I visited a district network operator. They need a prefabricated compact box substation of 400 kVA that turns 10 kV, 50 Hz into 400/230 V for streets and small workshops. They will take 300 a year.

**Site.** It stands in public on a flat concrete plinth over a cable pit. Its back may face a hedge, so switching, reading and routine service happen from the front and one end. Limits are 2650 mm long, 1850 mm deep and 2050 mm high, locks included. A lorry crane lifts it whole and takes 3500 kg there.

**Duty.** It carries full load continuously, in air from −30 to +40 °C and in driving rain (IP33). All doors lock, open at least 90° and stay open in gusts of 20 m/s. With the doors open, nobody may be able to touch a live part.

**Incoming side.**
- The network needs 75 kV impulse strength. Its fault current is 12.5 kA, and its own protection may take 2 s to clear.
- The supply lies between 9.6 and 10.4 kV, depending on the site. We must be able to match it with the power off, in steps of 3 % at most.
- Three single-core 50 mm² cables, 25.5 mm thick, rise from the pit. They end in the operator's standard screened 200 A elbows, interface A: a cone from 32.5 to 31 mm over 48 mm. Three surge arresters use the same interface.

**Outgoing side.**
- Six armoured five-core 70 mm² cables, 40 mm thick, carry up to 200 A each, within the station's total.
- The load's power factor can fall to 0.85. At full load the network must see 0.95 or better.
- The station's total energy is metered.

**Operation.** One person with a hook stick must be able to switch off the 10 kV side from the front. The same person must be able to restore it after its protection has operated. How fast the contacts part must not depend on the operator's hand.

# The design

**What 400 kVA asks for**

- Low-voltage (LV) current is 400 000 / (√3 × 400) = 577 A. High-voltage (HV) current is 23 A.
- I expect about 4.9 kW of losses at full load, to be measured.
- I estimate 2600 kg with the filling, from the rating. Adding up the pieces gives nearer 2930 kg, so I size the lifting for that.

**Placing the transformer and three rooms**

1. **Transformer behind the cabinet.** The cabinet is 2300 × 800 mm, with HV at the left, LV in the middle and capacitors behind an end door. The 1280 mm long tank stands behind it. In line, the two would measure 3580 mm against the 2650 allowed.

2. **Oil for everything bare at 10 kV.** Bare parts need about 120 mm in air for 75 kV impulse, but 30 mm in oil. In air, four gaps across three phases would take 480 of the HV room's 573 mm. So switch, fuses and windings sit under oil, and only screened cables, elbows and arresters stand in air. The backup fuse clips keep 34 mm between phases.

**Switching and fusing through one front plate**

3. **A spring opens the load switch.** A directly driven switch would move at the speed of the hand. Here the lever compresses a toggle spring past dead centre.
   - Its rate is 79 000 × 3⁴ / (8 × 19³ × 20) = 5.8 N/mm. Compressed from 148 to 98 mm, it gives 290 N.
   - It relaxes to 137 mm and releases about 7 J.
   - If the spring fails, the lever can still drive the rotor most of the way. So slow a break can leave an arc burning in the oil: a second spring must be added that can throw the rotor alone, and the lever's pull and the rotor's stop worked out anew for both springs together.

4. **Two fuses in series.** A bayonet fuse draws out 525 mm at 22.5° through the open HV doorway. A current-limiting fuse behind it, inside the tank, takes the heavy faults. The price is that this second fuse can't be changed on site.

5. **An off-load tap switch.** HV turns of 1273, 1243, 1212, 1182 and 1152 suit 10.5 to 9.5 kV in steps of 2.5 %. A sliding bolt between the two levers releases the tap lever only when the load switch is open.

**Core, coils and cooling**

6. **Core.** 231 V over 28 turns is 8.25 V a turn. With 222 cm² of steel, the flux density is 8.25 / (4.44 × 50 × 0.0222) = 1.67 T.

7. **Windings.** LV is copper foil 400 × 0.6 mm at 577 / 240 = 2.4 A/mm². HV is 2.5 mm wire at 13.3 / 4.9 = 2.7 A/mm² on the 10 kV tap, and 2.9 on the lowest.

8. **Fins on two walls.** Plain tank walls offer about 5.5 m², or 890 W/m². The 43 hollow fins, 30 at the back and 13 on the right end, add 43 × 2 × 0.17 × 1.01 = 14.8 m², or 330 W/m² on their flanks alone.

9. **A sealed tank, belted.** Air above the oil takes up its swelling, and a valve opens at 35 kPa. That pressure puts 1.28 × 1.49 × 35 = 67 kN on the back. Two belts of channel 100 × 50 run round the 6 mm wall and tie into the front frame. In a 4 mm wall I estimate 205 MPa at worst, which is close to the yield of S235. At 6 mm it is 205 × (4/6)² = 91 MPa in bending, for some 30 kg more.

10. **Stainless plate round the LV bushings.** It is non-magnetic, so no magnetic steel closes round a single LV bushing. The capacitor bank's three feeds, at 173 A, still pass one by one through holes in the steel end partition: slits must join these holes before release.

**Joining two weldments that never quite match**

11. The tank's front frame, 1248 mm square inside, bolts to the cabinet with 20 M8 bolts. Holes of 16 mm under 28 mm washers take up 4 mm each way, and a sponge seal lies outside the bolts. Four lugs on the tank lift the whole station, placed about its estimated centre of gravity.

**Low voltage and power factor**

12. **Bars.** Main bars are copper 40 × 10 mm, at 577 / 400 = 1.4 A/mm². They pass current transformers, an isolator and a main breaker to six feeder breakers. Feeder bars are 20 × 5 mm: 2 A/mm² at 200 A, and 3.6 for a short way beside the bolt holes. Flexible links keep heat movement off the porcelain bushings.

13. **Four capacitor steps of 30 kvar.** At 0.85, 400 kVA is 340 kW and 211 kvar. Taking off 120 leaves 91 kvar and a factor of 0.97. Three steps would leave 121 kvar and 0.94, which fails.

**Keeping rain and hands out**

14. The roof falls at 5.1° and overhangs by 45 mm. Door openings have 15 mm outward lips that meet sponge seals. Screens with 2 mm slots back the louvres. Screwed steel covers, one with a polycarbonate window, stand before all live LV parts.

15. Slotted stays stop three doors at 105° and the passive LV leaf at 100°. Wind pushes the stay's pin into a hooked notch.

**How the pieces are made at 300 a year**

- Cabinet sheet: laser-cut and folded 2 mm DC01. Louvred walls are turret-punched. Only the louvres need a forming tool.
- Base, belts and frame: S235 sections, sawn, drilled and welded.
- Core: sheared strips stacked in five widths. Windings: wound with their paper and ducts.
- HV bushings and fuse wells: epoxy cast round their metal, which asks for a clear draw.
- Bars in the LV room: flat copper, sawn or bent, and drilled.
- Switch decks: faced glass-epoxy sheet, because the contact fingers need level seats.
- Bought: breakers, isolator, meters, capacitors, contactors, fuses, elbows, arresters, gauges, locks, hinges, flexible links.

**Order of assembly**

1. Weld base and walls; fit floors and posts.
2. Weld the tank. Fit HV and LV bushings and the tap lever while it is empty.
3. Stack the core, lower the coils, close the yoke and clamp. Add LV links, tap switch and backup fuses, then dry the whole.
4. Lower it into the tank. Fit load switch, interlock and fuse wells; connect, close and fill.
5. Bolt the tank to the cabinet and skids.
6. Fit LV gear, bars, wiring and covers.
7. Hang the doors. Slide the roof's hooks under the rear angle and bolt it from inside.

**Check against the brief**

The model that follows has neither the second spring nor a 10 kV path that bears 12.5 kA for 2 s. Both hold up its release, as do the slits of point 10 and the air space and end fins named below the table.

| Target | Verdict |
|---|---|
| 2650 × 1850 × 2050 mm | Met: 2390 × about 1680 × 1840, with a key in the lock |
| 3500 kg on the crane | Met on estimates of 2600 to 2930 kg; balance, and the bolted joint that carries the cabinet on the tank, to be tested |
| Service from front and one end | Met: switching, gauges and draining are in front. The oil filler is at the back of the tank's cover, so oil is topped up through the relief valve's port in front, which has the filler's thread and lies 130 mm above the filling level. That is done with the 10 kV supply cut off, after the valve's ring has let the pressure out. One rating plate is on the left end, so a second is glued inside the HV door |
| Full load, −30 to +40 °C | To be tested; I estimate a mean oil rise of 44 K with free air at the fins. How far a hedge must stay from the rear ones is still to be worked out |
| IP33, no touchable live part | To be tested |
| Doors lock and open 90° or more | Met: three have key locks, and the locked LV leaf traps the fourth; 100° and 105° |
| Doors held in 20 m/s gusts | To be tested |
| 75 kV impulse | To be tested |
| 12.5 kA for 2 s | Missed: switch and leads bear only what the fuses let through. A fault ahead of the fuses could burst the tank. Even in copper, at 143 A√s/mm², the 50 mm² cables bear 12.5 kA for only (143 × 50 / 12 500)² = 0.33 s, so current-limiting fuses must guard them where they leave the network, to be agreed with the operator |
| 9.6 to 10.4 kV, steps of 3 % | Met: 9.5 to 10.5 kV in 2.5 % |
| Cables, elbows and arresters | Met: three interface A bushings for elbows, three for arresters, and entries and clamps for all nine cables |
| Six ways at 200 A | Heating to be tested; breakers are rated 250 A |
| Power factor 0.95 | 0.97 by calculation on the 400 V side; to be tested at 10 kV, where the transformer adds its own reactive power. That may be 345 × 0.329 − 91 = 22 kvar at most, so its reactance must be calculated first |
| Energy metering | Met: meter fed by three current transformers |
| Hook-stick switching, hand-independent | Missed with a broken spring: the contacts then follow the hand, until the second spring is worked out. With the spring whole, the opening speed is to be tested |
| Restoring HV from the front | Met for the bayonet fuse, missed for the backup fuse. To ask the operator: it should melt only on a fault inside the tank; may the station then go to the workshop? |

One margin is thin: I estimate 32 kPa on a hot day against the valve's 35, which needs a heat run at full load. In a rigid tank with oil and air at 84 °C, the air shrinks from 254 to 219 litres and reaches 101 × (254 / 219) × (357 / 293) − 101 = 42 kPa, which opens the valve. So the air space must first be sized anew, counting how far the fins give. The tank wall's 91 MPa is an estimate too, and needs a pressure test. The fins' folds bear more, an estimated 190 MPa. The end fins are drawn in DC01, which can be counted on for only 140 MPa of yield, and must change to S235 like the rear ones.

design.py (build123d, millimetres) builds the pieces and their assembly, and ends with product, the parts list, where each made piece names the folder of its shop programs. Its other words: bodies: what moves as one, the first standing still; joins: how the copies of a body hold; joints: a tree, each at 0 in the pose drawn; stops: copies that meet at the end of a range; loops: pins that close a linkage; followers: pushed along until they touch; springs: their two ends; order: each copy with the way it comes from, and how far; show: about six seconds of the product at work; stands: false if it is held, hung or bolted down; mounted: what a wall, door or bench holds; yearly: how many are made in a year; spec: the ratings, loads, sizes and flows of such a product; drives: what moves each axis; tools: tool points with their payload; harnesses: wires and cables with their ends, holds and runs, cut to length; fills: oil, gas, sand, potting or vacuum in a vessel, not drawn. Part 1 of 9:

FILE: design.py
"""Pad-mounted box substation, 400 kVA, 10/0.4 kV: a cabinet with HV, LV and capacitor rooms before a sealed oil tank."""

from math import asin, atan2, ceil, cos, degrees, hypot, radians, sin, sqrt, tan

from build123d import *


RIGHT, LEFT, BACK, FRONT, UP, DOWN = (1, 0, 0), (-1, 0, 0), (0, 1, 0), (0, -1, 0), (0, 0, 1), (0, 0, -1)
SIDES = (-1, 1)


def polar(r, angle):
    return r * cos(radians(angle)), r * sin(radians(angle))


def row(count, pitch, middle=0):
    return [middle + (i - (count - 1) / 2) * pitch for i in range(count)]


def about(size, middle=0):
    return middle - size / 2, middle + size / 2


# Fasteners by thread size
CLEAR = {4: 4.5, 5: 5.5, 6: 6.6, 8: 9, 10: 11, 12: 13.5, 20: 21}
PITCH = {4: 0.7, 5: 0.8, 6: 1, 8: 1.25, 10: 1.5, 12: 1.75, 20: 2.5, 27: 2}
CORE_HOLE = {4: 3.3, 5: 4.2, 6: 5, 8: 6.8, 10: 8.5, 12: 10.2, 27: 25}
FLATS = {5: 8, 6: 10, 8: 13, 10: 16, 12: 18, 20: 30}
BOLT_HEAD = {5: 3.5, 6: 4, 8: 5.3, 10: 6.4, 12: 7.5}
PAN_HEAD = {4: (8, 3.1), 4.2: (8, 3.5), 4.8: (9.1, 4), 5: (9.5, 3.7), 6: (12, 4.6)}
SHEET_PILOT = {4.2: 3.3, 4.8: 3.8}  # for tapping screws
NUT = {5: 4.7, 6: 5.2, 8: 6.8, 10: 8.4, 12: 10.8, 20: 10}
WASHER = {10: (10.5, 20, 2)}
LARGE_WASHER = {5: (5.3, 15, 1), 6: (6.4, 18, 1.6)}  # ISO 7093, over square holes
WIDE_HOLE, WIDE_WASHER = 16, (28, 3)  # give an M8 bolt 4 each way, where two welded or stacked units meet
SHOULDER = {5: (7, 11, 2.7, 7), 6: (8, 13, 3.1, 9)}  # DIN 923: shoulder, head across and high, thread's length
CONICAL = {5: (5.3, 11, 1.2), 6: (6.4, 14, 1.5), 8: (8.4, 18, 2), 10: (10.5, 23, 2.5), 12: (13, 29, 3)}  # DIN 6796, pressed flat

# Cabinet: x from the left end, y from the front wall, z from the plinth
LENGTH, DEPTH, EAVES = 2300, 800, 1750
T = 2  # sheet, and its inside bend radius
BEND = 2 * T
BASE_H, BASE_W, BASE_T = 50, 37, 4.5
BEARER_W, BEARER_T = 100, 5
ANCHOR_IN, ANCHOR_Y, ANCHOR_D, ANCHOR_STRAP_W, ANCHOR_STRAP_T = 70, 310, 14, 50, 8  # from the end wall and from its middle
EARTH_Y, EARTH_Z = 640, BASE_H / 2
EARTH_BOSS_D, EARTH_BOSS_H, TERMINAL_BOSS_H = 28, 20, 40
MID_Z = (BASE_H + EAVES) / 2
RAIL_H, LIP = 40, 15
SILL, HEAD = BASE_H + RAIL_H, EAVES - RAIL_H
HV_OPENING, LV_OPENING, END_OPENING = (45, 540), (620, 1815), (45, 755)
LV_MID = sum(LV_OPENING) / 2
PARTITION_X = (576, 1859)
ANGLE_W, ANGLE_H, ANGLE_T = 40, 25, 3
FLOOR_INSET, FLOOR_RIM, FLOOR_SCREW_END, FLOOR_SCREW_BEARER = 16, 10, 27, 38
FLOOR_SCREW_Y = (-220, 220)
FLOOR_SPANS = {
    "HV": (FLOOR_SCREW_END, PARTITION_X[0] - FLOOR_SCREW_BEARER),
    "LV": (PARTITION_X[0] + FLOOR_SCREW_BEARER, PARTITION_X[1] - FLOOR_SCREW_BEARER),
}
GROMMET_HOLE = 50

# Louvres
LOUVRE_L, LOUVRE_W, LOUVRE_H, LOUVRE_PITCH, LOUVRES = 100, 12.5, 8, 22, 20
LOUVRE_X, LOUVRE_BANK_Z = 2065, (210, 1158)
REAR_LOUVRE_X = 1600
SCREEN_W, SCREEN_H, SCREEN_T, SCREEN_SLOT = 130, 470, 1, 2

# Roof
OVERHANG, FASCIA, RISE = 45, 50, 40
SOFFIT = OVERHANG - 2  # leaves a vent all round the eaves
ROOF_HALF_L, ROOF_HALF_W = LENGTH / 2 + OVERHANG, DEPTH / 2 + OVERHANG
ROOF_BOLT_X, ROOF_BOLT_Y, RIB_FLANGE, ROOF_HOOK_T, ROOF_HOOK_LAP = (-553, 0, 553), 375, 44, 6, 20

# Doors, in the frame of their wall: x along it, y inward
DOOR_LAP, DOOR_PROUD, DOOR_DEPTH, LEAF_GAP = 20, 25, 22, 3
DOOR_SWING = {"HV": 105, "Passive": 100, "LV": 105, "End": 105}  # the open passive leaf stands 7 outside the sweep of the HV door
DOOR_Z = (SILL - DOOR_LAP, HEAD + DOOR_LAP)
DOOR_INSIDE, LOCK_EDGE = T - DOOR_PROUD, 90
DOORS = {  # left edge, right edge, side of the hinges, lock from the free edge
    "HV": (HV_OPENING[0] - DOOR_LAP, HV_OPENING[1] + DOOR_LAP, -1, LOCK_EDGE),
    "Passive": (LV_OPENING[0] - DOOR_LAP, LV_MID - LEAF_GAP / 2, -1, None),
    "LV": (LV_MID + LEAF_GAP / 2, LV_OPENING[1] + DOOR_LAP, 1, LOCK_EDGE),
    "End": (END_OPENING[0] - DOOR_LAP, END_OPENING[1] + DOOR_LAP, 1, LOCK_EDGE),
}
SEAL_W, SEAL_T, MEETING_LIP = 16, 12, 41
HINGE_OUT, HINGE_Y, HINGE_Z, HINGE_L, HINGE_EYE_L, HINGE_PAD_T = 12, -13, (270, 1530), 64, 22, 3
HINGE_SCREW, HINGE_EYE_SCREW = 21, 5.5
SIGN_W, SIGN_H, SIGN_T, SIGN_Z, SIGN_RIM = 246, 170, 1, 1489, 8
SIGN_RIVETS = [(i * (SIGN_W / 2 - SIGN_RIM), k * (SIGN_H / 2 - SIGN_RIM)) for i in SIDES for k in SIDES]
STAY_PIVOT, STAY_LINE, STAY_ARM, STAY_Z = (150, 40), 15, 250, 100  # from the hinge axis
STAY_SHUT = STAY_PIVOT[0] + sqrt(STAY_ARM**2 - (STAY_PIVOT[1] - STAY_LINE) ** 2)
STAY_SWUNG = {door: Vector(STAY_PIVOT).rotate(Axis.Z, swing) for door, swing in DOOR_SWING.items()}
STAY_OPEN = {door: round(at.X + sqrt(STAY_ARM**2 - (at.Y - STAY_LINE) ** 2), 1) for door, at in STAY_SWUNG.items()}
STAY_SLOT, STAY_NOTCH, STAY_CATCH, STAY_PIN, STAY_ARM_T, TRACK_T = 262, 7, 15, SHOULDER[6][0], 6, 3
LUG_W, LUG_T = 40, 6  # the rolled angle that stay brackets and earth tabs are sawn from
TAB_X, TAB_Z, TAB_W, TAB_HOLE, BOND_L = 83, (75, 335), 30, 20, 300  # the earth bond, from the hinge axis
SHOULDER_D, SHOULDER_L, PIVOT_L = SHOULDER[5][0], 4.2, STAY_ARM_T + 0.2

# Locks, from the spindle on the door's face
LOCK_Z, LOCK_W, LOCK_TOP, LOCK_FOOT, LOCK_PROUD, LOCK_SEAT = 932, 66, 39, -97, 7, 1.2
LOCK_CUP_W, LOCK_CUP_Z, LOCK_SCREW_Z = 50, (-86, 16), (-92, 28)
FLAP_W, FLAP_L, FLAP_T, FLAP_WALL, FLAP_PIN, FLAP_SWING = 54, 125, 6, 2, 3, 180
KNUCKLE_W, KNUCKLE_H = 46, 16
FLAP_Y, FLAP_Z = -LOCK_PROUD - FLAP_T / 2, LOCK_TOP - KNUCKLE_H / 2
FLAP_POSE = {"HV": 0, "LV": 12, "End": 180}
HANDLE_Y, HANDLE_SWING, KEY_Z = -1, 40, -70
LABEL_W, LABEL_H, LABEL_T = 66, 101, 0.8
ROD_Y, ROD_W, ROD_T, ROD_REACH, ROD_GUIDE, ROD_BEVEL, ROD_TIP = 2.2, 16, 6, 13, 50, 9, 0.8
CAM_Y, CAM_T, CAM_L, CAM_PIN = ROD_Y + ROD_T + 0.2, 4, LOCK_EDGE, 18
STRIKER_W, STRIKER_RAMP = 12, 55
SHOOT_X, SHOOT_Z, SHOOT_SCREW, SHOOT_PAD_T, SHOOT_TRAVEL = 70, 765, 17, 6, 20

# Tank
TANK_X, TANK_Y, TANK_L, TANK_D, TANK_TOP = 700, 864, 1280, 580, 1560  # middle, face of the front plate
FRONT_T, WRAP_T, FLOOR_T = 6, 6, 6
TANK_FLOOR = BASE_H + FLOOR_T
RIM_W, RIM_T, RIM_BOLT, COVER_T = 50, 12, 30, 6
GASKET_W, GASKET_T, GASKET_GAP = 42, 5, 4  # wide, free and squeezed
RIM_BOLT_X, RIM_BOLT_Y = row(13, 111), row(5, 105)
RIM_INNER_L, RIM_INNER_D = TANK_L - 2 * WRAP_T, TANK_D - 2 * WRAP_T
COVER_BOLTS = [(x, s * (RIM_INNER_D / 2 + RIM_BOLT)) for s in SIDES for x in RIM_BOLT_X] + [(s * (RIM_INNER_L / 2 + RIM_BOLT), y) for s in SIDES for y in RIM_BOLT_Y]
FILLER_AT = (520, 180)
FINS, FIN_PITCH, FIN_DEPTH, FIN_GAP, FIN_T, FIN_WALL_H, FIN_END, FIN_RIM, FIN_WALL_Z = 30, 40, 170, 6, 1.75, 1040, 15, 15, 160  # at the relief pressure 95 MPa in the flats, 190 in the cold-worked folds
END_FINS = 13  # on the right end; with those of the back 16 m2, for a mean oil rise of 44 K
FIN_WALL_L = {fins: 2 * FIN_END + (fins - 1) * FIN_PITCH + FIN_GAP + 2 * FIN_T for fins in (FINS, END_FINS)}
SKID_L, STEADY_W, STEADY_T, TANK_EAR, END_RIB_Y = 810, 80, 12, 70, 322
HOOK_Y, HOOK_PITCH, HOOK_Z, HOOK_T, HOOK_EYE, HOOK_EYE_D = 136, 180, 1425, 20, (70, 215), 22  # the lugs stand about the centre of gravity of the whole station
HOOK_PAD_W, HOOK_PAD_H, HOOK_PAD_T = 256, 230, 10
THROAT_W, THROAT_Z = 1248, (126, 1374)  # the clear opening to the cabinet
THROAT_X = (TANK_X - THROAT_W / 2, TANK_X + THROAT_W / 2)
THROAT_D, THROAT_FLANGE, THROAT_T, THROAT_BOLT = TANK_Y - DEPTH - GASKET_GAP, 40, 6, 15
THROAT_BAR_W, THROAT_SEAL_W, THROAT_SEAL_T = 25, 12, 6  # the bolts clamp through the bars; the sponge lies outside them, squeezed by a third
THROAT_MID, THROAT_BOLTS = sum(THROAT_Z) / 2, row(5, 280)
THROAT_POST_W, THROAT_POST_D, THROAT_POST_L = 50, 75, EAVES - ANGLE_H - BASE_H
FRONT_RIB_X, REAR_RIB_Z = (640, 830), about(FIN_WALL_H + BEARER_W + 4, FIN_WALL_Z + FIN_WALL_H / 2)  # channels that stiffen the walls for 35 kPa and the oil's head
CORNER_W, CORNER_T = 80, 8  # the plate in each mitre of the two belts that run round the tank from throat to throat; they leave 91 MPa at most in the wrap
MITRE_BACK = CORNER_T / sqrt(2)
BAND_SHOE_L = TANK_L / 2 + BASE_H - THROAT_W / 2 - THROAT_T
COVER_RIB_X, COVER_RIB_H, COVER_RIB_T, FIN_TIE_W, FIN_TIE_T = 215, 100, 8, 20, 4
OIL_LITRES, TANK_BAR = 720, 0.35  # up to the middle of the level gauge; the relief valve's setting. The cushion of 254 litres of air reaches 32 kPa at full load on a hot day

# Fittings on the tank's front plate, as (x, z)
HV_X = row(3, 140, 290)
HV_STAGGER = 70
HV_BUSHINGS = [(x, 700) for x in HV_X] + [(x + HV_STAGGER, 425) for x in HV_X]  # cables above; the arresters lie wholly under the leg of a parked elbow
FUSE_WELLS = [(x, 1300) for x in HV_X]  # their lips lie 30 above the oil at 100 C
SWITCHES = {"Load": (200, 1010), "Tap": (420, 1010)}
PORTS = {"Relief valve": (540, 1340), "Pressure gauge": (535, 1275), "Level gauge": (535, 1210), "Thermometer": (525, 1120), "Drain valve": (545, 165)}
PORT_H, PORT_THREAD, FLOAT_ARM = 20, 27, 150
PIPE_D, PIPE_WALL, PIPE_BEND, PIPE_LEG = PORT_THREAD + 1, 2, 56, 43  # the drain draws from the tank's floor
PARKING_Z, PARKING_DROP, PARKING_W, PARKING_STAND, PARKING_T, PARKING_SLOT = 835, 142, 64, 56, 6, 26  # a parked elbow leans 15 degrees, so that its cable stays in its own lane between the arresters
RATING_AT, RATING_W, RATING_H, RATING_T, RATING_STAND = (TANK_X - TANK_L / 2, 1320, 1050), 148, 105, 1, 15  # outside, on the left end
RATING_SCREWS = [(i * (RATING_W / 2 - 7), k * (RATING_H / 2 - 7)) for i in SIDES for k in SIDES]
DOOR_RATING_AT = (150, 1250)  # the second plate, between the seal and the stiffener of the HV door
HV_MID, HV_EARTH_X, HV_EARTH_Z, CABLE_RAIL_W, CABLE_RAIL_Z, SADDLE_X, DRIP_W, DRIP_Z = HV_X[1], 150, 180, 390, 78, 29, 380, 1205
CABLE_RAIL_SCREW = CABLE_RAIL_W / 2 - 18
POLE_PITCH, MAIN_X = 95, LV_MID - 180
POLE_X = row(3, POLE_PITCH, MAIN_X)
NEUTRAL_X, LV_BUSHING_Z, BUSHING_PLATE_H = 1270, 1080, 100
HV_HOLE, HV_STUDS, HV_FLANGE_D, HV_FLANGE_T, CLAMP_RING_T = 65, [polar(111 / 2, a) for a in (30, 150, 270)], 88, 12, 4  # bushing well: hole 65, studs on 111
SEAT_D, SEAT_T = 132, 12  # the welded pad that carries hole and studs
HV_FLANGE_TOP, HV_KEY, HV_KEY_D = GASKET_GAP + HV_FLANGE_T, (0, 39.5), 4
RING_BORE, RING_D, BAIL_COLLAR_D, BAIL_COLLAR_H, BAIL_X, BAIL_WIRE, SOCKET_D = 72, 136, 86, 12, 33, 4, 12
BAIL_Z = HV_FLANGE_TOP + CLAMP_RING_T + BAIL_COLLAR_H / 2
CONE_FOOT, CONE_L, CONE_D, CONE_TIP_D, CONE_COLLAR_D, CONE_PIN_D = 60, 48, 32.5, 31, 48.5, 7.9  # outer cone A
HV_TAIL, HV_SHOULDER, HV_STUD_L, SOCKET_L, ELBOW_LEG, ELBOW_L, ARRESTER_L = -80, -84, 22, 36, 135, 190, 220
EARTH_BAR_W, EARTH_BAR_T, EARTH_LINK_T, HV_EARTH_LUGS = 30, 8, 5, row(6, 44)
HV_CABLE_D, HV_CABLE_Y, HV_CABLE_SET = 25.5, TANK_Y - SEAT_T - ELBOW_LEG, 50  # the cables rise a cone's length before their elbows, and so straighten as these are pulled
LINER_T, LINER_SQUEEZE = 4, 1  # with a saddle's feet drawn down, its rubber liner is squeezed by a quarter and grips the sheath
HV_ENTRY_Y, HV_SADDLE_D, HV_SADDLE_W, HV_GROMMET_D = HV_CABLE_Y - HV_CABLE_SET, HV_CABLE_D + 2 * (LINER_T - LINER_SQUEEZE), 30, 26
LV_HOLE, LV_OUTER, LV_INNER, LV_CAP = 45, 76, -50, 8  # bushing 1 kV 630 A: hole 45, stem M20
PALM_W, PALM_T, PALM_DROP = 40, 12, 65  # brazed on the stem under the oil: its collar, its terminal, and what keeps it from turning
STEM_Z, STEM_THREAD, STEM_SEAL = (LV_INNER - PALM_T, 130), 50, (19, 28)  # the stem is plain where it passes its seal
FLAG_FOOT, FLAG_BOLT, FLAG_T = LV_OUTER + LV_CAP + NUT[20], 62, 10
WELL_SLOPE, WELL_CROSS, WELL_D, WELL_BORE, WELL_MOUTH, WELL_END = 22.5, 5, 44, 30, 36, -490  # a hook stick in line with the well passes under the head of the door
WELL_CONTACT_Z, CARTRIDGE_Z, CARRIER_TRAVEL = (-375, -470), (-480, -365), 525  # both contacts stay under the oil at -35 C, when it stands 41 lower
WELL_CONTACT_D, WELL_CONTACT_L, WELL_SEAT, CARTRIDGE_D, WELL_TERMINAL_D, WELL_TERMINAL_L = 37, 22, 16.5, 22, 14, 11
WELL_VENTS = (-45, -300, -422)  # air above the hottest oil, oil below
BAND_Z, BAND_L, BAND_D, BAND_T = 7, 5.8, 24.5, 0.3  # the louvred contact band in each ring
CARRIER_D, CARRIER_THREAD, COLLAR_TOP, CAP_T = 20, 20, 10, 3
PLUG_L, PLUG_END_D, PLUG_D, PLUG_BAND = 28.6, 28, WELL_BORE - 0.2, 14  # free sizes
WELL_THROAT, WELL_NECK, WELL_LUG, WELL_LUG_H = CARTRIDGE_D + 0.5, 27, 27, 5  # the bore narrows one way, to the contact rings; the latch hooks under the lug
BRAZE_GAP = 0.1
LATCH_R, LATCH_THROW, LATCH_OVER, LATCH_SWING = 13, 3, 0.4, 90  # the cam's radius, its throw, and how far it lies past dead centre
LATCH_EYE, LATCH_EYE_D, LATCH_EYE_BORE = (-66, -9), 34, 22
LATCH_Z = WELL_MOUTH + CAP_T + LATCH_R + LATCH_THROW
WELL_AXIS = Pos(0, 0, WELL_CROSS) * Rot(-WELL_SLOPE, 0, 0)

# Rotary switches, z outward from the front plate
SHAFT_D, SWITCH_BOSS_H, INDEX_T, LEVER_T, LEVER_W, INDEX_R, TAP_STEP, PLUNGER_TRAVEL = 16, 20, 6, 8, 24, 50, 22.5, 7
CRANK_SWING, OVERRUN = 180, 10  # from dead centre the spring runs ahead of the hand; if it does not, the lever itself drives the crank to within OVERRUN of open
SWING = {"Load": CRANK_SWING, "Tap": 4 * TAP_STEP}
LOAD_CLOSED, CRANK_CLOSED = -205, -90 - CRANK_SWING / 2  # where lever and crank point
LEVER_ENDS = {"Load": (LOAD_CLOSED, LOAD_CLOSED + SWING["Load"]), "Tap": about(SWING["Tap"], -90)}
THROW = (-OVERRUN, CRANK_SWING / 2 - OVERRUN)  # the crank's lost motion on the shaft
LOAD_OPEN = {"load switch": SWING["Load"], "load crank": 0}
LOAD_TRIP = CRANK_SWING / 2 + OVERRUN  # of the lever, when the crank is at dead centre
DOG_R, DOG_D, DOG_L, SWITCH_BOSS_IN, LOAD_HEAD_D = 16.5, 8, 16, 14, 48
STOP_D, BUFFER_D, BUFFER_L, BUFFER_R = 8, 14, 10, 63  # the buffers take the lever's knock with about 900 N
STOP_PINS = {
    kind: [polar(r, end + s * degrees(asin((LEVER_W + d) / 2 / r))) for s, end in zip(SIDES, LEVER_ENDS[kind])]
    for kind, r, d in (("Load", BUFFER_R, BUFFER_D), ("Tap", INDEX_R, STOP_D))
}
ROTOR_SQUARE, CRANK_Z, CRANK_T, CRANK_R, CRANK_SEAT, TOGGLE_DROP = 20, -26, 6, 35, 16, 160
STACK_FRONT, COLLAR_T, CROSS_PIN_D = {"Load": -56, "Tap": -60}, 5, 6  # sleeves and blades are clamped on a collar or on the tap fork, behind a cross pin
CROSS_PIN_Z = {kind: front + COLLAR_T + CROSS_PIN_D / 2 for kind, front in STACK_FRONT.items()}
TAP_CRANK_Z, TAP_CRANK_R, TAP_PIN_D, TAP_PIN_L = -22, 85, 12, 44  # 3 of misfit between tank and core turn the wipers by 2 degrees, of the 5 that they may
LEVER_Z, LEVER_SQUARE, LEVER_THREAD, SHAFT_HEAD_D = SWITCH_BOSS_H + 0.3, 11, 13, 36
SEAL_Z, SEAL_GROOVE_D, SEAL_GROOVE_W, SLEEVE_D, SLEEVE_BORE = (-8, 0), 12, 3.4, 36, 28.5
ROTOR_SWING, DRIVER_T, DRIVER_Z, PILOT_D = 80, 12, CRANK_Z - CRANK_T - 1, 10  # the crank takes the rotor 10 degrees past dead centre, with 0.1 J; the blades part after 42
DRIVE_R, DRIVE_D, DRIVE_SEAT, DRIVE_THREAD, DRIVER_RIM, DRIVER_HORN = 34, 14, 10, 13, 48, 84
ROTOR_STOP_R, ROTOR_POST_D, ROTOR_STOP_D, ROTOR_BUFFER_D, ROTOR_BUFFER_L = 70, 30, 16, 40, 20  # the throw ends with 4 J and 2.5 kN: 9 MPa on the buffer, 65 in the post
DOG = polar(DOG_R, CRANK_CLOSED + 180 + sum(THROW) / 2 - LOAD_CLOSED)
CRANK_PIN = polar(CRANK_R, CRANK_CLOSED)
TOGGLE_L, TOGGLE_SEAT, SWIVEL = round(hypot(CRANK_PIN[0], CRANK_PIN[1] + TOGGLE_DROP), 1), 16, 22
TOGGLE_SPRING_L, TOGGLE_Z = TOGGLE_L - TOGGLE_SEAT - SWIVEL / 2, CRANK_Z - CRANK_T - 2.1
TOGGLE_WIRE, TOGGLE_SPRING_D, TOGGLE_COILS, TOGGLE_FREE = 3, 22, 20, 148  # 300 N at dead centre and 7 J a throw; 6 N m as the blades part, 2.3 on the stops
TOGGLE_POST_H, SWIVEL_PIN = -TOGGLE_Z - SWIVEL / 2 - FRONT_T - 0.1, 12
DECK_T, DECK_PITCH, DECK_POST_D, DECK_POST_H, PILLAR_THREAD = 8, 80, 28, 30, 25  # decks and pillars are faced to 0.05
DECK_SIZE, DECK_SHIM, THRUST_PLAY = {"Load": (210, 140), "Tap": (170, 130)}, 2, 0.3  # 0 to 4 of shims on the welded posts set the first deck by feeler, THRUST_PLAY behind the rotor's shoulder
DECK_RODS = {kind: [(s * x, -s * y) for s in SIDES] for kind, (x, y) in (("Load", (86, 56)), ("Tap", (68, 50)))}
DECK_BACK = [-FRONT_T - DECK_POST_H - DECK_SHIM - DECK_PITCH * n for n in (1, 2, 3)]
BLADE_L, BLADE_W, BLADE_T, BLADE_EDGE, CONTACT_H, CONTACT_X, FINGER_T, LEAF_SET, TAP_R = 110, 32, 4, 1.8, 14, 88, 0.8, 2, 52
KNUCKLE_R, MOVING_CONTACT = 42, {"Load": (CONTACT_H, BLADE_T), "Tap": (CONTACT_H - FINGER_T, FINGER_T)}  # how far behind its deck a blade or wiper lies, and how thick it is
STUD_H, JAW_H, RELIEF = CONTACT_H - LEAF_SET - FINGER_T, CONTACT_H + BLADE_T + LEAF_SET + FINGER_T, 2.5
PIN_PRESS = 0.03  # undersize reamers for the dowel pins
PINCH, FINGER_FREE, WIPER_FREE = 0.2, 2.5, 3  # how far fingers and wipers are drawn into what they press on, and the degrees that they are bent further: a finger gives 1.7, at 16 N
TAP_STUDS = [polar(TAP_R, a) for a in row(6, TAP_STEP, -90)]
TAP_SHANK_D, TAP_SHANK_L, TAP_TAIL = 10, DECK_T + 2, 12  # the studs stand out of the deck, and a nut clamps a crimped lug on their shoulder
TAP_FOOT_W, TAP_FOOT_H, TAP_FOOT_T, TAP_FOOT_BOLT, TAP_FOOT_RISE = 80, 40, 12, 20, 27  # the bar that carries the tap switch on the upper clamp
TAP_PLACES, SWITCH_SPAN = row(5, TAP_STEP), SWITCHES["Tap"][0] - SWITCHES["Load"][0]
DISC_R, NOTCH_W, INTERLOCK_W, INTERLOCK_T, INTERLOCK_TRAVEL, INTERLOCK_RISE = 45, 8, 18, 3, 12, 20  # the levers' notched discs, and the bolt between them
NOTCH_FLOOR, INTERLOCK_SCREW = {"Load": 31, "Tap": -34.5}, {"Load": (64, INTERLOCK_RISE), "Tap": (-64, 0)}

CORE_Y, LIMB_PITCH, WINDOW_H = 1200, 336, 450
PACKETS = [(170, 58), (150, 98), (120, 134), (90, 154), (50, 172)]  # width of the strips, depth of the stack
CORE_W, CORE_D = PACKETS[0][0], PACKETS[-1][1]
YOKE_Z = (WINDOW_H + CORE_W) / 2  # from the coils' middle
FOOT_UNDER, FOOT_W = 30, 80
CORE_Z = TANK_FLOOR + FOOT_UNDER + CORE_W / 2 + YOKE_Z
COIL_H, FOIL_W, HV_COIL_H, CORE_SHEET = 430, 400, 380, 0.27  # over the barrier's end it is 44 from the HV winding to the foil
EDGE_STRIP_H, END_RING_H = (COIL_H - FOIL_W) / 2, (COIL_H - HV_COIL_H) / 2
LV_TURNS, FOIL_T, HV_TURNS, HV_WIRE = 28, 0.6, 1273, 2.5
LV_VOLTS, TOP_TAP_VOLTS, HZ = 231, 10500, 50  # of one coil
FORMER_D, LV_COIL_D, BARRIER_D, HV_COIL_D = (182, 186), (186, 236), (248, 254), (254, 324)  # nine HV layers, with 0.65 of paper between them: 3.6 kV a mm
DUCTS = {"LV": (207, 215), "Main": (LV_COIL_D[1], BARRIER_D[0]), "HV": (279, 291)}  # oil wets three faces of each winding: 800 W/m2 and 12 K over the oil in the HV
DUCT_STICKS, STICK_W, DUCT_PAPER, CROSSOVER_W = 10, 8, 0.5, 30
COIL_BULGE, START_BULGE = 15, 8.5  # the turns are drawn out toward the front, over the bars on the foil's two ends
PHASE_BARRIER_T, PHASE_BARRIER_W, START_D, START_OUT, START_LAP = 4, 220, 3, 20, 20
START_SLEEVE_D, START_RISE, START_BEND = 8, 11, 8
CLAMP_H, CLAMP_W, CLAMP_T, CLAMP_PAD_T = 120, 55, 6, 3
CLAMP_Y = CORE_D / 2 + CLAMP_PAD_T
FOOT_H, FOOT_SINK, FOOT_SINK_D = FOOT_UNDER + (CORE_W - CLAMP_H) / 2, 16, 32
LOWER_CLAMP_L, UPPER_CLAMP_L, YOKE_ROD_X, TIE_X, TIE_Y, STEADY_X = 960, 1220, 450, LIMB_PITCH / 2, 120, 590
BLOCK_X, BLOCK_W, BLOCK_D, BLOCK_H = 75, 40, 50, YOKE_Z - CLAMP_H / 2 - COIL_H / 2
LEAD_W, LEAD_T, LEAD_BEND = 40, 6, 8
STAR_LEAD, PHASE_LEAD = (-LV_COIL_D[0] / 2, 22), (-125, 8)  # back face and rise of the bars on the first and on the last turn
LINK_Y, STAR_Y, LEAD_LAP = 980, 1005, 60  # front faces of the link bars and of the star bar; middle of the laps above the coils
LAP_Z = CORE_Z + COIL_H / 2 + LEAD_LAP
LINK_Z, LINK_KNEE = (LAP_Z + 120, LAP_Z + 60, LAP_Z), 580
LINK_BOLTS = [[(x, z) for x in xs] for xs, z in zip(((605, 880), (780, POLE_X[1] - 25)), LINK_Z)] + [[(POLE_X[2], LINK_Z[1])]]
LINK_BOARD_X, LINK_BOARD_Z, LINK_BRACKET_X, LINK_BRACKET_T = (580, 1205), (790, 900), (650, 1180), 10
BOARD_X, BOARD_L, BOARD_W, BOARD_T, BOARD_BOLT_X = 100, 440, 300, 19, (-100, 300)
BACKUP_L, BACKUP_D, BACKUP_CAP_L, BACKUP_CAP_D = 292, 53, 33, 45  # HV fuse 292
BACKUP_Y, BACKUP_CLIP_X, BACKUP_AXIS, CLIP_BOLT, CLIP_T, CLIP_WRAP = row(3, 90), (BACKUP_L + BACKUP_CAP_L) / 2, 40, 34, 2, (-35, 14)  # 34 between the clips of two phases
CLIP_FREE = 2  # degrees that the jaws are bent further than they sit: each presses with about 50 N
CLAMP_TOP = YOKE_Z + CLAMP_H / 2
BOARD_TOP = CLAMP_TOP + DECK_PITCH - DECK_T + BOARD_T
STRAP_X, STRAP_W, STRAP_BOLT_X = (250, 415), 20, 400
COIL_X = row(3, LIMB_PITCH)
STEADY_PACK = 10  # the core stands on its feet alone; 2 to 18 of shims, measured after drying, fill the gap over each steady
TANK_BOLTS = [(s * LIMB_PITCH, TANK_D + TANK_EAR) for s in SIDES]
BRIDGE_X, BRIDGE_Y, TAP_RISER_Y, LINE_RISER = (-376, 436), (160, 230), 187, (70, 215)  # the HV leads rise behind the coils
TAP_OUT_Z, LINE_OUT_Z, DELTA_Y, DELTA_Z = 20, 160, 198, -80
START_Y = [round(sqrt(r**2 - LINE_RISER[0] ** 2), 1) for r in (HV_COIL_D[0] / 2 + START_SLEEVE_D / 2 + 1.5, HV_COIL_D[1] / 2 + START_OUT)]  # on the first layer, and behind the coil
BRIDGE_TOP, COMB_X, COMB_TAPS, COMB_LINES = CORE_Z + CLAMP_TOP + BOARD_T, (960, 600), (30, 62), (115, 85, 85)
TAP_LANES, TAP_CLEAT_Z, TAP_CLEAT_H, TAP_BORE, LINE_BORE, CLEAT_BORE = (-70, 70, 0), 36, 52, 10, 4.5, 7.8
CLEAT_AT, CLEAT_D, CLEAT_BOLTS, CLEAT_HOLES = (210, 785), 30, (-50, 0), (-100, 50, 110)
FUSE_COMB_X, FUSE_COMB_Z, LINE_LANES = TAP_LANES[0] / 2, 140, [COIL_X[2] + LINE_RISER[0] - 30 * n for n in (2, 1, 0)]

# Racks of the LV and capacitor rooms, in the frame of their doors' wall
ROOMS = {  # middle, clear width, faces of the front and of the rear posts
    "LV": (LV_MID, PARTITION_X[1] - PARTITION_X[0] - T, 122, 350),
    "End": (DEPTH / 2, DEPTH - 2 * T, 88, 330),
}
POST_L, POST_T, POST_DEPTH, POST_FRONT, POST_REAR, POST_WEB = 1684, 3, 78, 70, 105, 55  # tapped M6 for three pitches, which strip at 7 kN
POST_SCREW_Y, POST_SCREW_Z = 35, row(3, 620)
SHROUD_FOOT, SHROUD_LAP = 1700, 34
HUNG = {"Feeder cover": (725, 600), "Main cover": (1400, 1225), "Capacitor guard": (1225, 1190)}  # heights of the hanging pins and of the pulls
HANGING_HOLE, PULL_IN, PULL_W, PULL_H, PULL_D = 11, 110, 90, 32, 20
COVER_SCREW, RAIL_SCREW, TRAY_END, TRAY_CUT = 59, 89, 12, 32  # screws from the side wall; sheet and cut-back flange past them
TRAYS = {  # room, flange that it lies on, middle height, height, sheet, depth of its flanges, screws from its middle
    "Feeder pan": ("LV", "rail", 400, 170, 3, 30, (-50, 50)),
    "Anchor rail": ("LV", "rail", 85, 50, 3, 20, (0,)),
    "Cross rail": ("LV", "rail", 875, 80, 3, 45, (-25, 25)),
    "Feeder cover": ("LV", "cover", 453, 790, 1.5, 15, (-303, 347)),
    "Main cover": ("LV", "cover", 1225, 746, 1.5, 15, (-325, 325)),
    "Instrument strip": ("LV", "cover", 1650, 96, 1.5, 15, (-25, 25)),
    "Breaker pan": ("End", "rail", 1500, 170, 3, 30, (-50, 50)),
    "Step plate": ("End", "rear", 1025, 610, 2, 25, (-250, 0, 250)),
    "Capacitor guard": ("End", "cover", 703, 1290, 1.5, 15, (-553, 22, 597)),
    "Controller panel": ("End", "cover", 1525, 346, 1.5, 15, (-125, 125)),
}
CROSS_RAILS = [("rail", 875), ("rail", 1575), ("rear", 875), ("rear", 425)]
RAIL_FACE, REAR_FACE = ROOMS["LV"][2] + POST_DEPTH - 3, ROOMS["LV"][3] - 3

# LV board
BAR_W, BAR_T, BAR_BEND, BAR_END = 40, 10, 12, 20  # laps of 40 x 40 with one M12: hole 13.5, 20 from the end
TAP_W, TAP_T = 20, 5
BUS_Z, NEUTRAL_Z, PE_Z, BUS_L, EARTH_LINK_X = (755, 655, 555), 295, 85, 1070, -360
SUPPORT_X, SUPPORT_W, SUPPORT_T, SUPPORT_Z = row(3, 515), 30, 25, (270, 900)
BUS_Y = REAR_FACE - SUPPORT_T - BAR_T  # the bars' front face
BANK_LUG_X, TAP_OFF_X, TAP_OFF_PITCH, BOND_X, PE_OFFSET = 340, 180, 24, 520, 30  # lugs for the capacitor bank, the auxiliaries, the earth bonds and each way's earth core and armour
TAP_OFFS = about(TAP_OFF_PITCH, TAP_OFF_X)
STANDOFF_H, STANDOFF_Z, STANDOFF_BAR_T, STANDOFF_STUD, NEUTRAL_STAYS = 30, (1430, 1600), 10, 9, (540, 900)
FLEX_LOOP, FLEX_RISE = 45, 95  # the flexible link from a flag: forward of its bolt, and up to the lap on the bar
INCOMING_Y = DEPTH - T - STANDOFF_BAR_T - STANDOFF_H - BAR_T
CT_AT, CT_FACE, CT_TERMINAL = [(x, 1320) for x in POLE_X] + [(POLE_X[0], 1230)], 50, 18
FEEDER_X, FEEDER_Z = row(6, 180, LV_MID), TRAYS["Feeder pan"][2]
PE_LUGS = [x - LV_MID + s * PE_OFFSET for x in FEEDER_X for s in SIDES] + [s * BOND_X for s in SIDES]
MCCB_W, MCCB_H, MCCB_D, MCCB_POLES, MCCB_SEAT, MCCB_TERMINAL, MCCB_NOSE, MCCB_PIVOT, MCCB_THROW = 105, 165, 72, row(3, 35), 24, 72, (100, 52), -55, 30
MCCB_SCREWS = [(-17.5, 63), (17.5, -63)]
ACB_Y, ACB_Z, ACB_W, ACB_D, ACB_H, ACB_NOSE_W, ACB_NOSE_Z = 130, 915, 312, 290, 402, 260, (50, 330)
ACB_FOOT_X, ACB_FOOT_Y, ACB_TERMINAL_Z, ACB_TERMINAL_T, ACB_BOLT_Y, ACB_LEVER = 170, (92, 242), (145, 257), 16, 325, (95, -12, 290)
ISOLATOR_Z, ISOLATOR_PALM_Y, ISOLATOR_PALM_T, ISOLATOR_BOLT_Z = 1500, -40, 6, 95
ISOLATOR_Y, PAN_H, PAN_T, PAN_FLANGE, PAN_SCREWS = 560, 120, 3, 40, [(24, s * 35) for s in SIDES]  # its bare palms lie 120 behind the main breaker's arc chutes, over which nothing is live
ISOLATOR_HANDLE_Y, ISOLATOR_SOCKET_Y, ISOLATOR_SQUARE = ROOMS["LV"][2] - 4 - ISOLATOR_Y, -104, 12
ISOLATOR_SCREWS = [(i * 160, k * 40) for i in SIDES for k in SIDES]
METER_X, METER_PLATE_W, METER_PLATE_SCREW, ENERGY_Z, ENERGY_METER = LV_MID + 310, 400, 180, 1380, (170, 270, 80)
ENERGY_SCREWS = [(0, 147), (-70, -147), (70, -147)]
ENERGY_MOUTHS = [(x, -25, -ENERGY_METER[1] / 2) for x in row(10, 12)]
DIN_Z, DIN_L, DIN_SCREWS, DIN_H, MODULE = 950, 380, row(3, 175), 7.5, 18  # DIN rail 35 x 7.5
MODULES = [("Surge protector", 4), ("Surge breaker", 4), ("Meter breaker", 3), ("Socket breaker", 2), ("Service socket", 2.5)]
MODULES_W = MODULE * sum(poles for _, poles in MODULES)
MODULE_H, MODULE_D, MODULE_SHOULDER, TERMINAL_H, MOUTH_Y, TERMINAL_Z = 88, 70, 44, 50, 20, 1105
TERMINALS = {"Test terminals": (-150, 8, 8.2), "Control terminals": (70, 16, 6.2)}  # middle, count, pitch; control: L1 1-3, L2 4-7, L3 8-10, N 11-13, PE 14-16
PLATE_GROMMETS = [(-150, 1030), (150, 1400)]
PANEL_METER_X, METER_DEPTH, BEZEL_T = row(4, 110, MAIN_X), 55, 7
LAMP_L, LAMP_SCREW, LAMP_INLET = 350, 165, -140
LAMP_MOUTHS = [(LAMP_INLET + s * 3.5, 12, 0) for s in SIDES]
HEATER_AT, HEATER_SCREW, HEATER_MOUTHS = (LV_MID + TAP_OFF_X, 500), 45, [(x, -30, 20) for x in row(3, 8)]
LV_SADDLE_X, LV_SADDLE_W, CRUTCH_Z, CORE_LEVEL = 34, 24, 155, 195  # neutral and earth cores cross here, 100 and more from their bolts: room for a lug and a bend
TAP_FUSE_D, TAP_FUSE_MOUTHS = 45, [(s * 14, -32, 20) for s in SIDES]
LV_CABLE_D, LV_GROMMET_D, PIT_Z, EARTH_ENTRY, BOND_GROMMET = 40, 42, 5, (95, 640), (270, 200)
LV_SADDLE_D = LV_CABLE_D + 2 * (LINER_T - LINER_SQUEEZE)
CABLE_ENTRIES = {"HV": [(x, HV_ENTRY_Y) for x in HV_X], "LV": [(x, RAIL_FACE - LV_SADDLE_D / 2) for x in FEEDER_X]}

# Capacitor bank, 4 x 30 kvar
STEP_X, CAP_BREAKER_X, CONTROLLER_X, CONTROLLER_Z = row(4, 140), -150, 150, 82
STEP_RAIL_L, STEP_RAIL_SCREWS, STEP_RAIL_Z, CONTACTOR_Z = 560, row(3, 250), (1270, 1000), 800
CONTACTOR_SCREWS, COIL_MOUTHS, FUSE_POLE = [(-28, 58), (28, -58)], [(s * 10, -22, 50) for s in SIDES], 35.5
BLOCKS_X, BLOCK_INLET, BLOCK_OUTLETS = row(3, 47, -209), (0, -24, 30), [(i * 10, -24 + k * 10, -48) for i in SIDES for k in SIDES]
BLOCK_TAP, BANK_FUSE_X = (16, -36, 48), -80  # the bank's control is fed from behind its breaker
RISER_Y, RISER_Z, RISER_X, RISER_OUT, RISER_SCREW = 485, (880, 1220, 1560), row(3, 35), 45, 60
SHELF_Z, SHELF_D, SHELF_SCREW_Z, CAN_Y, CAN_D, CAN_H = 300, 150, (325, 375), -80, 116, 280
CAN_MOUTHS, SHELF_BOND = [(x, -22, CAN_H + 16) for x in row(3, 16)], (-130, -SHELF_D, -24)
BANK_GROMMETS, CONTROL_GROMMET, BANK_BORE = [(270, z) for z in BUS_Z], (235, 1400), 13.5
PANE_W, PANE_H, PANE_Z, PANE_T, PANE_LAP = 540, 560, 127, 2, 20  # the guard's window on fuses, contactors and the lids of the cans

# Wiring
PHASES, EARTH = ("brown", "black", "grey"), "green-yellow"
HV_AMPS, COIL_AMPS, LV_AMPS, WAY_AMPS, STEP_AMPS = 23, 13.3, 577, 96, 43
WIRE_D = {1.5: 3, 2.5: 3.7, 4: 4.2, 6: 4.8, 10: 6.1, 16: 7.3, 25: 7, 35: 10.1, 50: 11.6, 70: 13.3}  # over the insulation, by mm2
END_L = {"ring": 11, "ferrule": 5, "screw": 2}  # from a terminal to the free wire
BEFORE_TANKING = "Backup fuse-1"  # line, delta and tap leads are brazed, taped and bolted on the bench, and dried with the coils
WIRE_BEND = 2.6  # radius, in diameters
MOUNT_W, MOUNT_H = 25, 5


# ---------------------------------------------------------------- features


def outline(points):
    """A sketch through corners (u, v) or (u, v, radius)."""
    with BuildSketch() as sketch:
        Polygon(*[p[:2] for p in points], align=None)
        for u, v, radius in (p for p in points if len(p) == 3):
            fillet(sketch.vertices().sort_by_distance((u, v, 0))[0], radius)
    return sketch.sketch


def oblong(us, vs, radius=0):
    corners = [(us[0], vs[0]), (us[1], vs[0]), (us[1], vs[1]), (us[0], vs[1])]
    return outline([(*c, radius) if radius else c for c in corners])


def slot(a, b, width):
    """A sketch with round ends about a and b."""
    with BuildSketch() as sketch:
        with Locations((Vector(a) + Vector(b)) / 2):
            SlotCenterToCenter((Vector(b) - Vector(a)).length, width, rotation=degrees(atan2(b[1] - a[1], b[0] - a[0])))
    return sketch.sketch


def hexagon(flats):
    return outline([polar(flats / sqrt(3), a) for a in range(0, 360, 60)])


def folded(path, t=T, radius=None):
    """The section of a bent sheet: path runs along one face, and the metal lies to its left. A corner may name its own inside radius."""
    points, radii = [Vector(p[:2]) for p in path], [p[2] if len(p) == 3 else radius or t for p in path]
    ways = [(b - a).normalized() for a, b in zip(points, points[1:])]
    near, far = [], []
    for point, r, before, after in zip(points, radii, [ways[0], *ways], [*ways, ways[-1]]):
        across = point + Vector(0, 0, 1).cross(before + after) * (t / (1 + before.dot(after)))
        turn = before.cross(after).Z
        inner, outer = ((r,), (r + t,)) if abs(turn) > 1e-6 else ((), ())
        near.append((point.X, point.Y, *(outer if turn > 0 else inner)))
        far.append((across.X, across.Y, *(inner if turn > 0 else outer)))
    return outline(near + far[::-1])


def channel(h, w, wall):
    """A rolled channel: its back on v, about the origin, its flanges toward +u."""
    half = [(0, h / 2), (w, h / 2), (w, h / 2 - wall), (wall, h / 2 - wall)]
    return outline([(u, -v) for u, v in half] + half[::-1])


def prism(sketch, axis, ends, mode=Mode.ADD):
    """Extrudes a sketch between two coordinates of an axis. Its u and v are y, z (X), x, z (Y) or x, y (Z)."""
    plane, way = {"X": (Plane.YZ, RIGHT), "Y": (Plane.XZ, BACK), "Z": (Plane.XY, UP)}[axis]
    extrude(Pos(Vector(way) * min(ends)) * (plane * sketch), amount=max(ends) - min(ends), dir=way, mode=mode)


def block(xs, ys, zs, mode=Mode.ADD):
    with Locations((min(xs), min(ys), min(zs))):
        Box(max(xs) - min(xs), max(ys) - min(ys), max(zs) - min(zs), align=Align.MIN, mode=mode)


def pocket(xs, ys, zs):
    block(xs, ys, zs, Mode.SUBTRACT)


def bosses(points, way, d, length, mode=Mode.ADD):
    with Locations(*[Plane(p, z_dir=way) for p in points]):
        Cylinder(d / 2, length, align=(Align.CENTER, Align.CENTER, Align.MIN), mode=mode)


def drill(points, way, d, depth):
    bosses(points, way, d, depth, Mode.SUBTRACT)


def tap(points, way, d, depth):
    """Blind threads, with the core hole two pitches deeper."""
    drill(points, way, d, depth)
    drill(points, way, CORE_HOLE[d], depth + 2 * PITCH[d])


def turned(profile, mode=Mode.ADD):
    """Revolves corners (r, z) or (r, z, radius) about Z."""
    revolve(Plane.XZ * outline(profile), Axis.Z, mode=mode)


def ring(bore, outside, zs):
    turned([(bore / 2, zs[0]), (outside / 2, zs[0]), (outside / 2, zs[1]), (bore / 2, zs[1])])


def tapped_boss(d, outside, high):
    """Tapped through, with both mouths chamfered."""
    r, c = d / 2, 0.5
    turned([(r, c), (r + c, 0), (outside / 2, 0), (outside / 2, high - 1), (outside / 2 - 1, high), (r + c, high), (r, high - c)])


def stud_end(d, shoulder, tip):
    """The corners of a threaded end, from the axis at its tip over the relief to its shoulder."""
    s, core = (1 if tip > shoulder else -1), d / 2 - 0.7 * PITCH[d]
    return [(0, tip), (core, tip), (d / 2, tip - s * (d / 2 - core)), (d / 2, shoulder + s * RELIEF), (core, shoulder + s * RELIEF), (core, shoulder)]


# ---------------------------------------------------------------- standard parts


def hex_body(flats, z0, z1):
    corner, edge = flats / sqrt(3), flats * 0.062
    with BuildPart() as body:
        prism(hexagon(flats), "Z", (z0, z1))
        turned([(0, z0), (flats / 2 - 0.05, z0), (corner + 0.05, z0 + edge), (corner + 0.05, z1 - edge), (flats / 2 - 0.05, z1), (0, z1)], Mode.INTERSECT)
    add(body.part)


def make_bolt(d, length):
    with BuildPart() as part:
        hex_body(FLATS[d], 0, BOLT_HEAD[d])
        bosses([(0, 0, 0)], DOWN, d, length)
    return part.part


def make_screw(d, length):
    across, high = PAN_HEAD[d]
    tip = [(0.1 * d, -length), (d / 2, 0.8 * d - length)] if d in SHEET_PILOT else [(d / 2, -length)]
    with BuildPart() as part:
        turned([(0, -length), *tip, (d / 2, 0), (across / 2, 0), (across / 2, high, high * 0.55), (0, high)])
        pocket(about(d * 0.9), about(d * 0.2), (high / 2, high))
        pocket(about(d * 0.2), about(d * 0.9), (high / 2, high))
    return part.part


def make_combi_bolt(d, length, washer=None):
    """A bolt with a captive washer, conical if no other is given, from the washer's face."""
    across, thick = washer or CONICAL[d][1:]
    with BuildPart() as part:
        turned([(0, -length), (d / 2, -length), (d / 2, 0), (across / 2, 0), (across / 2, thick), (0, thick)])
        hex_body(FLATS[d], thick, thick + BOLT_HEAD[d])
    return part.part


def make_combi_nut(d):
    """A nut with a captive conical washer."""
    _, across, thick = CONICAL[d]
    with BuildPart() as part:
        bosses([(0, 0, 0)], UP, across, thick)
        hex_body(FLATS[d], thick, thick + NUT[d])
        drill([(0, 0, 0)], UP, d, thick + NUT[d])
    return part.part


def make_nut(d):
    with BuildPart() as part:
        hex_body(FLATS[d], 0, NUT[d])
        drill([(0, 0, 0)], UP, d, NUT[d])
    return part.part


def make_ring(bore, outside, length):
    with BuildPart() as part:
        ring(bore, outside, (0, length))
    return part.part


def make_stud(d, length, way=UP):
    with BuildPart() as part:
        bosses([(0, 0, 0)], way, d, length)
        chamfer(part.edges().filter_by(GeomType.CIRCLE).sort_by(Axis((0, 0, 0), way))[-1], 0.6)
    return part.part


def make_shoulder_screw(d, length):
    shoulder, across, high, thread = SHOULDER[d]
    with BuildPart() as part:
        turned([(0, -length - thread), (d / 2, -length - thread), (d / 2, -length), (shoulder / 2, -length), (shoulder / 2, 0), (across / 2, 0), (across / 2, high, 0.6), (0, high)])
        pocket(about(across + 1), about(d / 4), (high / 2, high))
    return part.part


def make_rivet(d=4, grip=T + SIGN_T):
    with BuildPart() as part:
        with BuildSketch(Plane.XZ):
            with BuildLine():
                Polyline((3.5, 0), (d / 2, 0), (d / 2, -grip), (3.5, -grip))
                TangentArc((0, 2.4), (3.5, 0), tangent=(1, 0))
                TangentArc((0, -grip - 2.4), (3.5, -grip), tangent=(1, 0))
                Line((0, 2.4), (0, -grip - 2.4))
            make_face()
        revolve(axis=Axis.Z)
    return part.part


def make_grommet(bore):
    r = GROMMET_HOLE / 2
    with BuildPart() as part:
        turned([(bore / 2, -3), (r + 1, -3), (r + 3, 0), (r, 0), (r, T), (r + 5, T), (r + 5, T + 4, 2), (bore / 2, T + 4)])
    return part.part

# ---------------------------------------------------------------- base, walls and roof


def mitred_channel(length):
    prism(Pos(0, BASE_H / 2) * channel(BASE_H, BASE_W, BASE_T), "X", about(length))
    prism(outline([(-length / 2, 0), (length / 2, 0), (length / 2 - BASE_W, BASE_W), (BASE_W - length / 2, BASE_W)]), "Z", (0, BASE_H), Mode.INTERSECT)


def make_base_side():
    with BuildPart() as part:
        mitred_channel(LENGTH)
    return part.part


def make_base_end():
    with BuildPart() as part:
        mitred_channel(DEPTH)
        drill([(y, FLOOR_SCREW_END, BASE_H) for y in FLOOR_SCREW_Y], DOWN, 6, BASE_T)
        drill([(EARTH_Y - DEPTH / 2, 0, EARTH_Z)], BACK, CLEAR[12], BASE_T)
    return part.part


def flat_channel(length):
    prism(Pos(0, BASE_H) * Rot(0, 0, -90) * channel(BEARER_W, BASE_H, BEARER_T), "Y", about(length))


def make_bearer():
    with BuildPart() as part:
        flat_channel(DEPTH - 2 * BASE_W)
        drill([(s * FLOOR_SCREW_BEARER, y, BASE_H) for s in SIDES for y in FLOOR_SCREW_Y], DOWN, 6, BEARER_T)
    return part.part


def make_anchor_strap():
    """Lies on the plinth. Its two M12 anchors are reached through plugged holes in the floor."""
    with BuildPart() as part:
        block(about(ANCHOR_STRAP_W), about(DEPTH - 2 * BASE_W), (0, ANCHOR_STRAP_T))
        drill([(0, s * ANCHOR_Y, 0) for s in SIDES], UP, ANCHOR_D, ANCHOR_STRAP_T)
    return part.part


def make_throat_post(hand):
    """From the middle of its heel. It ties base and top angle to the tank's throat, and carries the cabinet on the crane."""
    w, d, t = THROAT_POST_W, THROAT_POST_D, THROAT_T
    with BuildPart() as part:
        prism(outline([(0, 0), (-w, 0), (-w, -t), (-t, -t), (-t, -d), (0, -d)]), "Z", about(THROAT_POST_L))
        drill([(THROAT_BOLT - w, 0, hand * (THROAT_MID + z - BASE_H - THROAT_POST_L / 2)) for z in THROAT_BOLTS], FRONT, WIDE_HOLE, t)
    return part.part


def make_left_throat_post():
    return make_throat_post(-1)


def make_right_throat_post():
    return make_throat_post(1)


def make_terminal_boss():
    """Takes the station's earth bolt from outside, and the main earth conductor from inside."""
    with BuildPart() as part:
        tapped_boss(12, EARTH_BOSS_D, TERMINAL_BOSS_H)
    return part.part


def louvre_hood():
    """The form of one louvre on y = 0: it stands out toward -y and opens downward."""
    half = LOUVRE_L / 2
    with BuildPart() as hood:
        prism(outline([(0, 0), (0, LOUVRE_W), (-LOUVRE_H, 0)]), "X", (-half, half))
        prism(outline([(-half, 0), (LOUVRE_H - half, -LOUVRE_H), (half - LOUVRE_H, -LOUVRE_H), (half, 0)]), "Z", (0, LOUVRE_W), Mode.INTERSECT)
    return hood.part


def louvre_banks(face):
    """Forms the lower and the upper bank in a wall whose outside is y = 0 of face."""
    hood, heights = louvre_hood(), [z + i * LOUVRE_PITCH for z in LOUVRE_BANK_Z for i in range(LOUVRES)]
    for depth, mode in ((0, Mode.ADD), (T, Mode.SUBTRACT)):
        with Locations(*[face * Pos(0, depth, z) for z in heights]):
            add(hood, mode=mode)


def trim_lip(xs, ys):
    """Ends an upright rain lip where the sill and the head rail meet it."""
    pocket(xs, ys, (BASE_H, SILL - BEND))
    pocket(xs, ys, (HEAD + BEND, EAVES))


def hinge_holes(x, y, way):
    drill([(x, y, z + s * HINGE_SCREW) for z in HINGE_Z for s in SIDES], way, CLEAR[5], T)


def hinge_x(door):
    left, right, hand, _ = DOORS[door]
    return (right if hand > 0 else left) + hand * HINGE_OUT


def make_end_wall():
    jamb = HV_OPENING[0]
    with BuildPart() as part:
        prism(folded([(THROAT_X[0], DEPTH), (0, DEPTH), (0, 0), (jamb - T, 0), (jamb - T, -LIP)]), "Z", (BASE_H, EAVES))
        trim_lip((jamb - BEND, jamb), (-LIP, T))
        louvre_banks(Pos(0, DEPTH / 2) * Rot(0, 0, -90))
        hinge_holes(hinge_x("HV"), 0, BACK)
        drill([(THROAT_X[0] - THROAT_BOLT, DEPTH, THROAT_MID + z) for z in THROAT_BOLTS], FRONT, WIDE_HOLE, T)
    return part.part


def make_mullion():
    """From the HV jamb."""
    width = LV_OPENING[0] - HV_OPENING[1]
    with BuildPart() as part:
        prism(folded([(T, -LIP), (T, 0), (width - T, 0), (width - T, -LIP)]), "Z", (BASE_H, EAVES))
        trim_lip((0, BEND), (-LIP, T))
        trim_lip((width - BEND, width), (-LIP, T))
        hinge_holes(hinge_x("Passive") - HV_OPENING[1], 0, BACK)
    return part.part


def make_louvre_panel():
    """From the cabinet's front right corner."""
    jamb, end = LV_OPENING[1] - LENGTH, END_OPENING[0]
    with BuildPart() as part:
        prism(folded([(jamb + T, -LIP), (jamb + T, 0), (0, 0), (0, end - T), (LIP, end - T)]), "Z", (BASE_H, EAVES))
        trim_lip((jamb, jamb + BEND), (-LIP, T))
        trim_lip((-T, LIP), (end - BEND, end))
        louvre_banks(Pos(LOUVRE_X - LENGTH, 0))
        hinge_holes(hinge_x("LV") - LENGTH, 0, BACK)
    return part.part
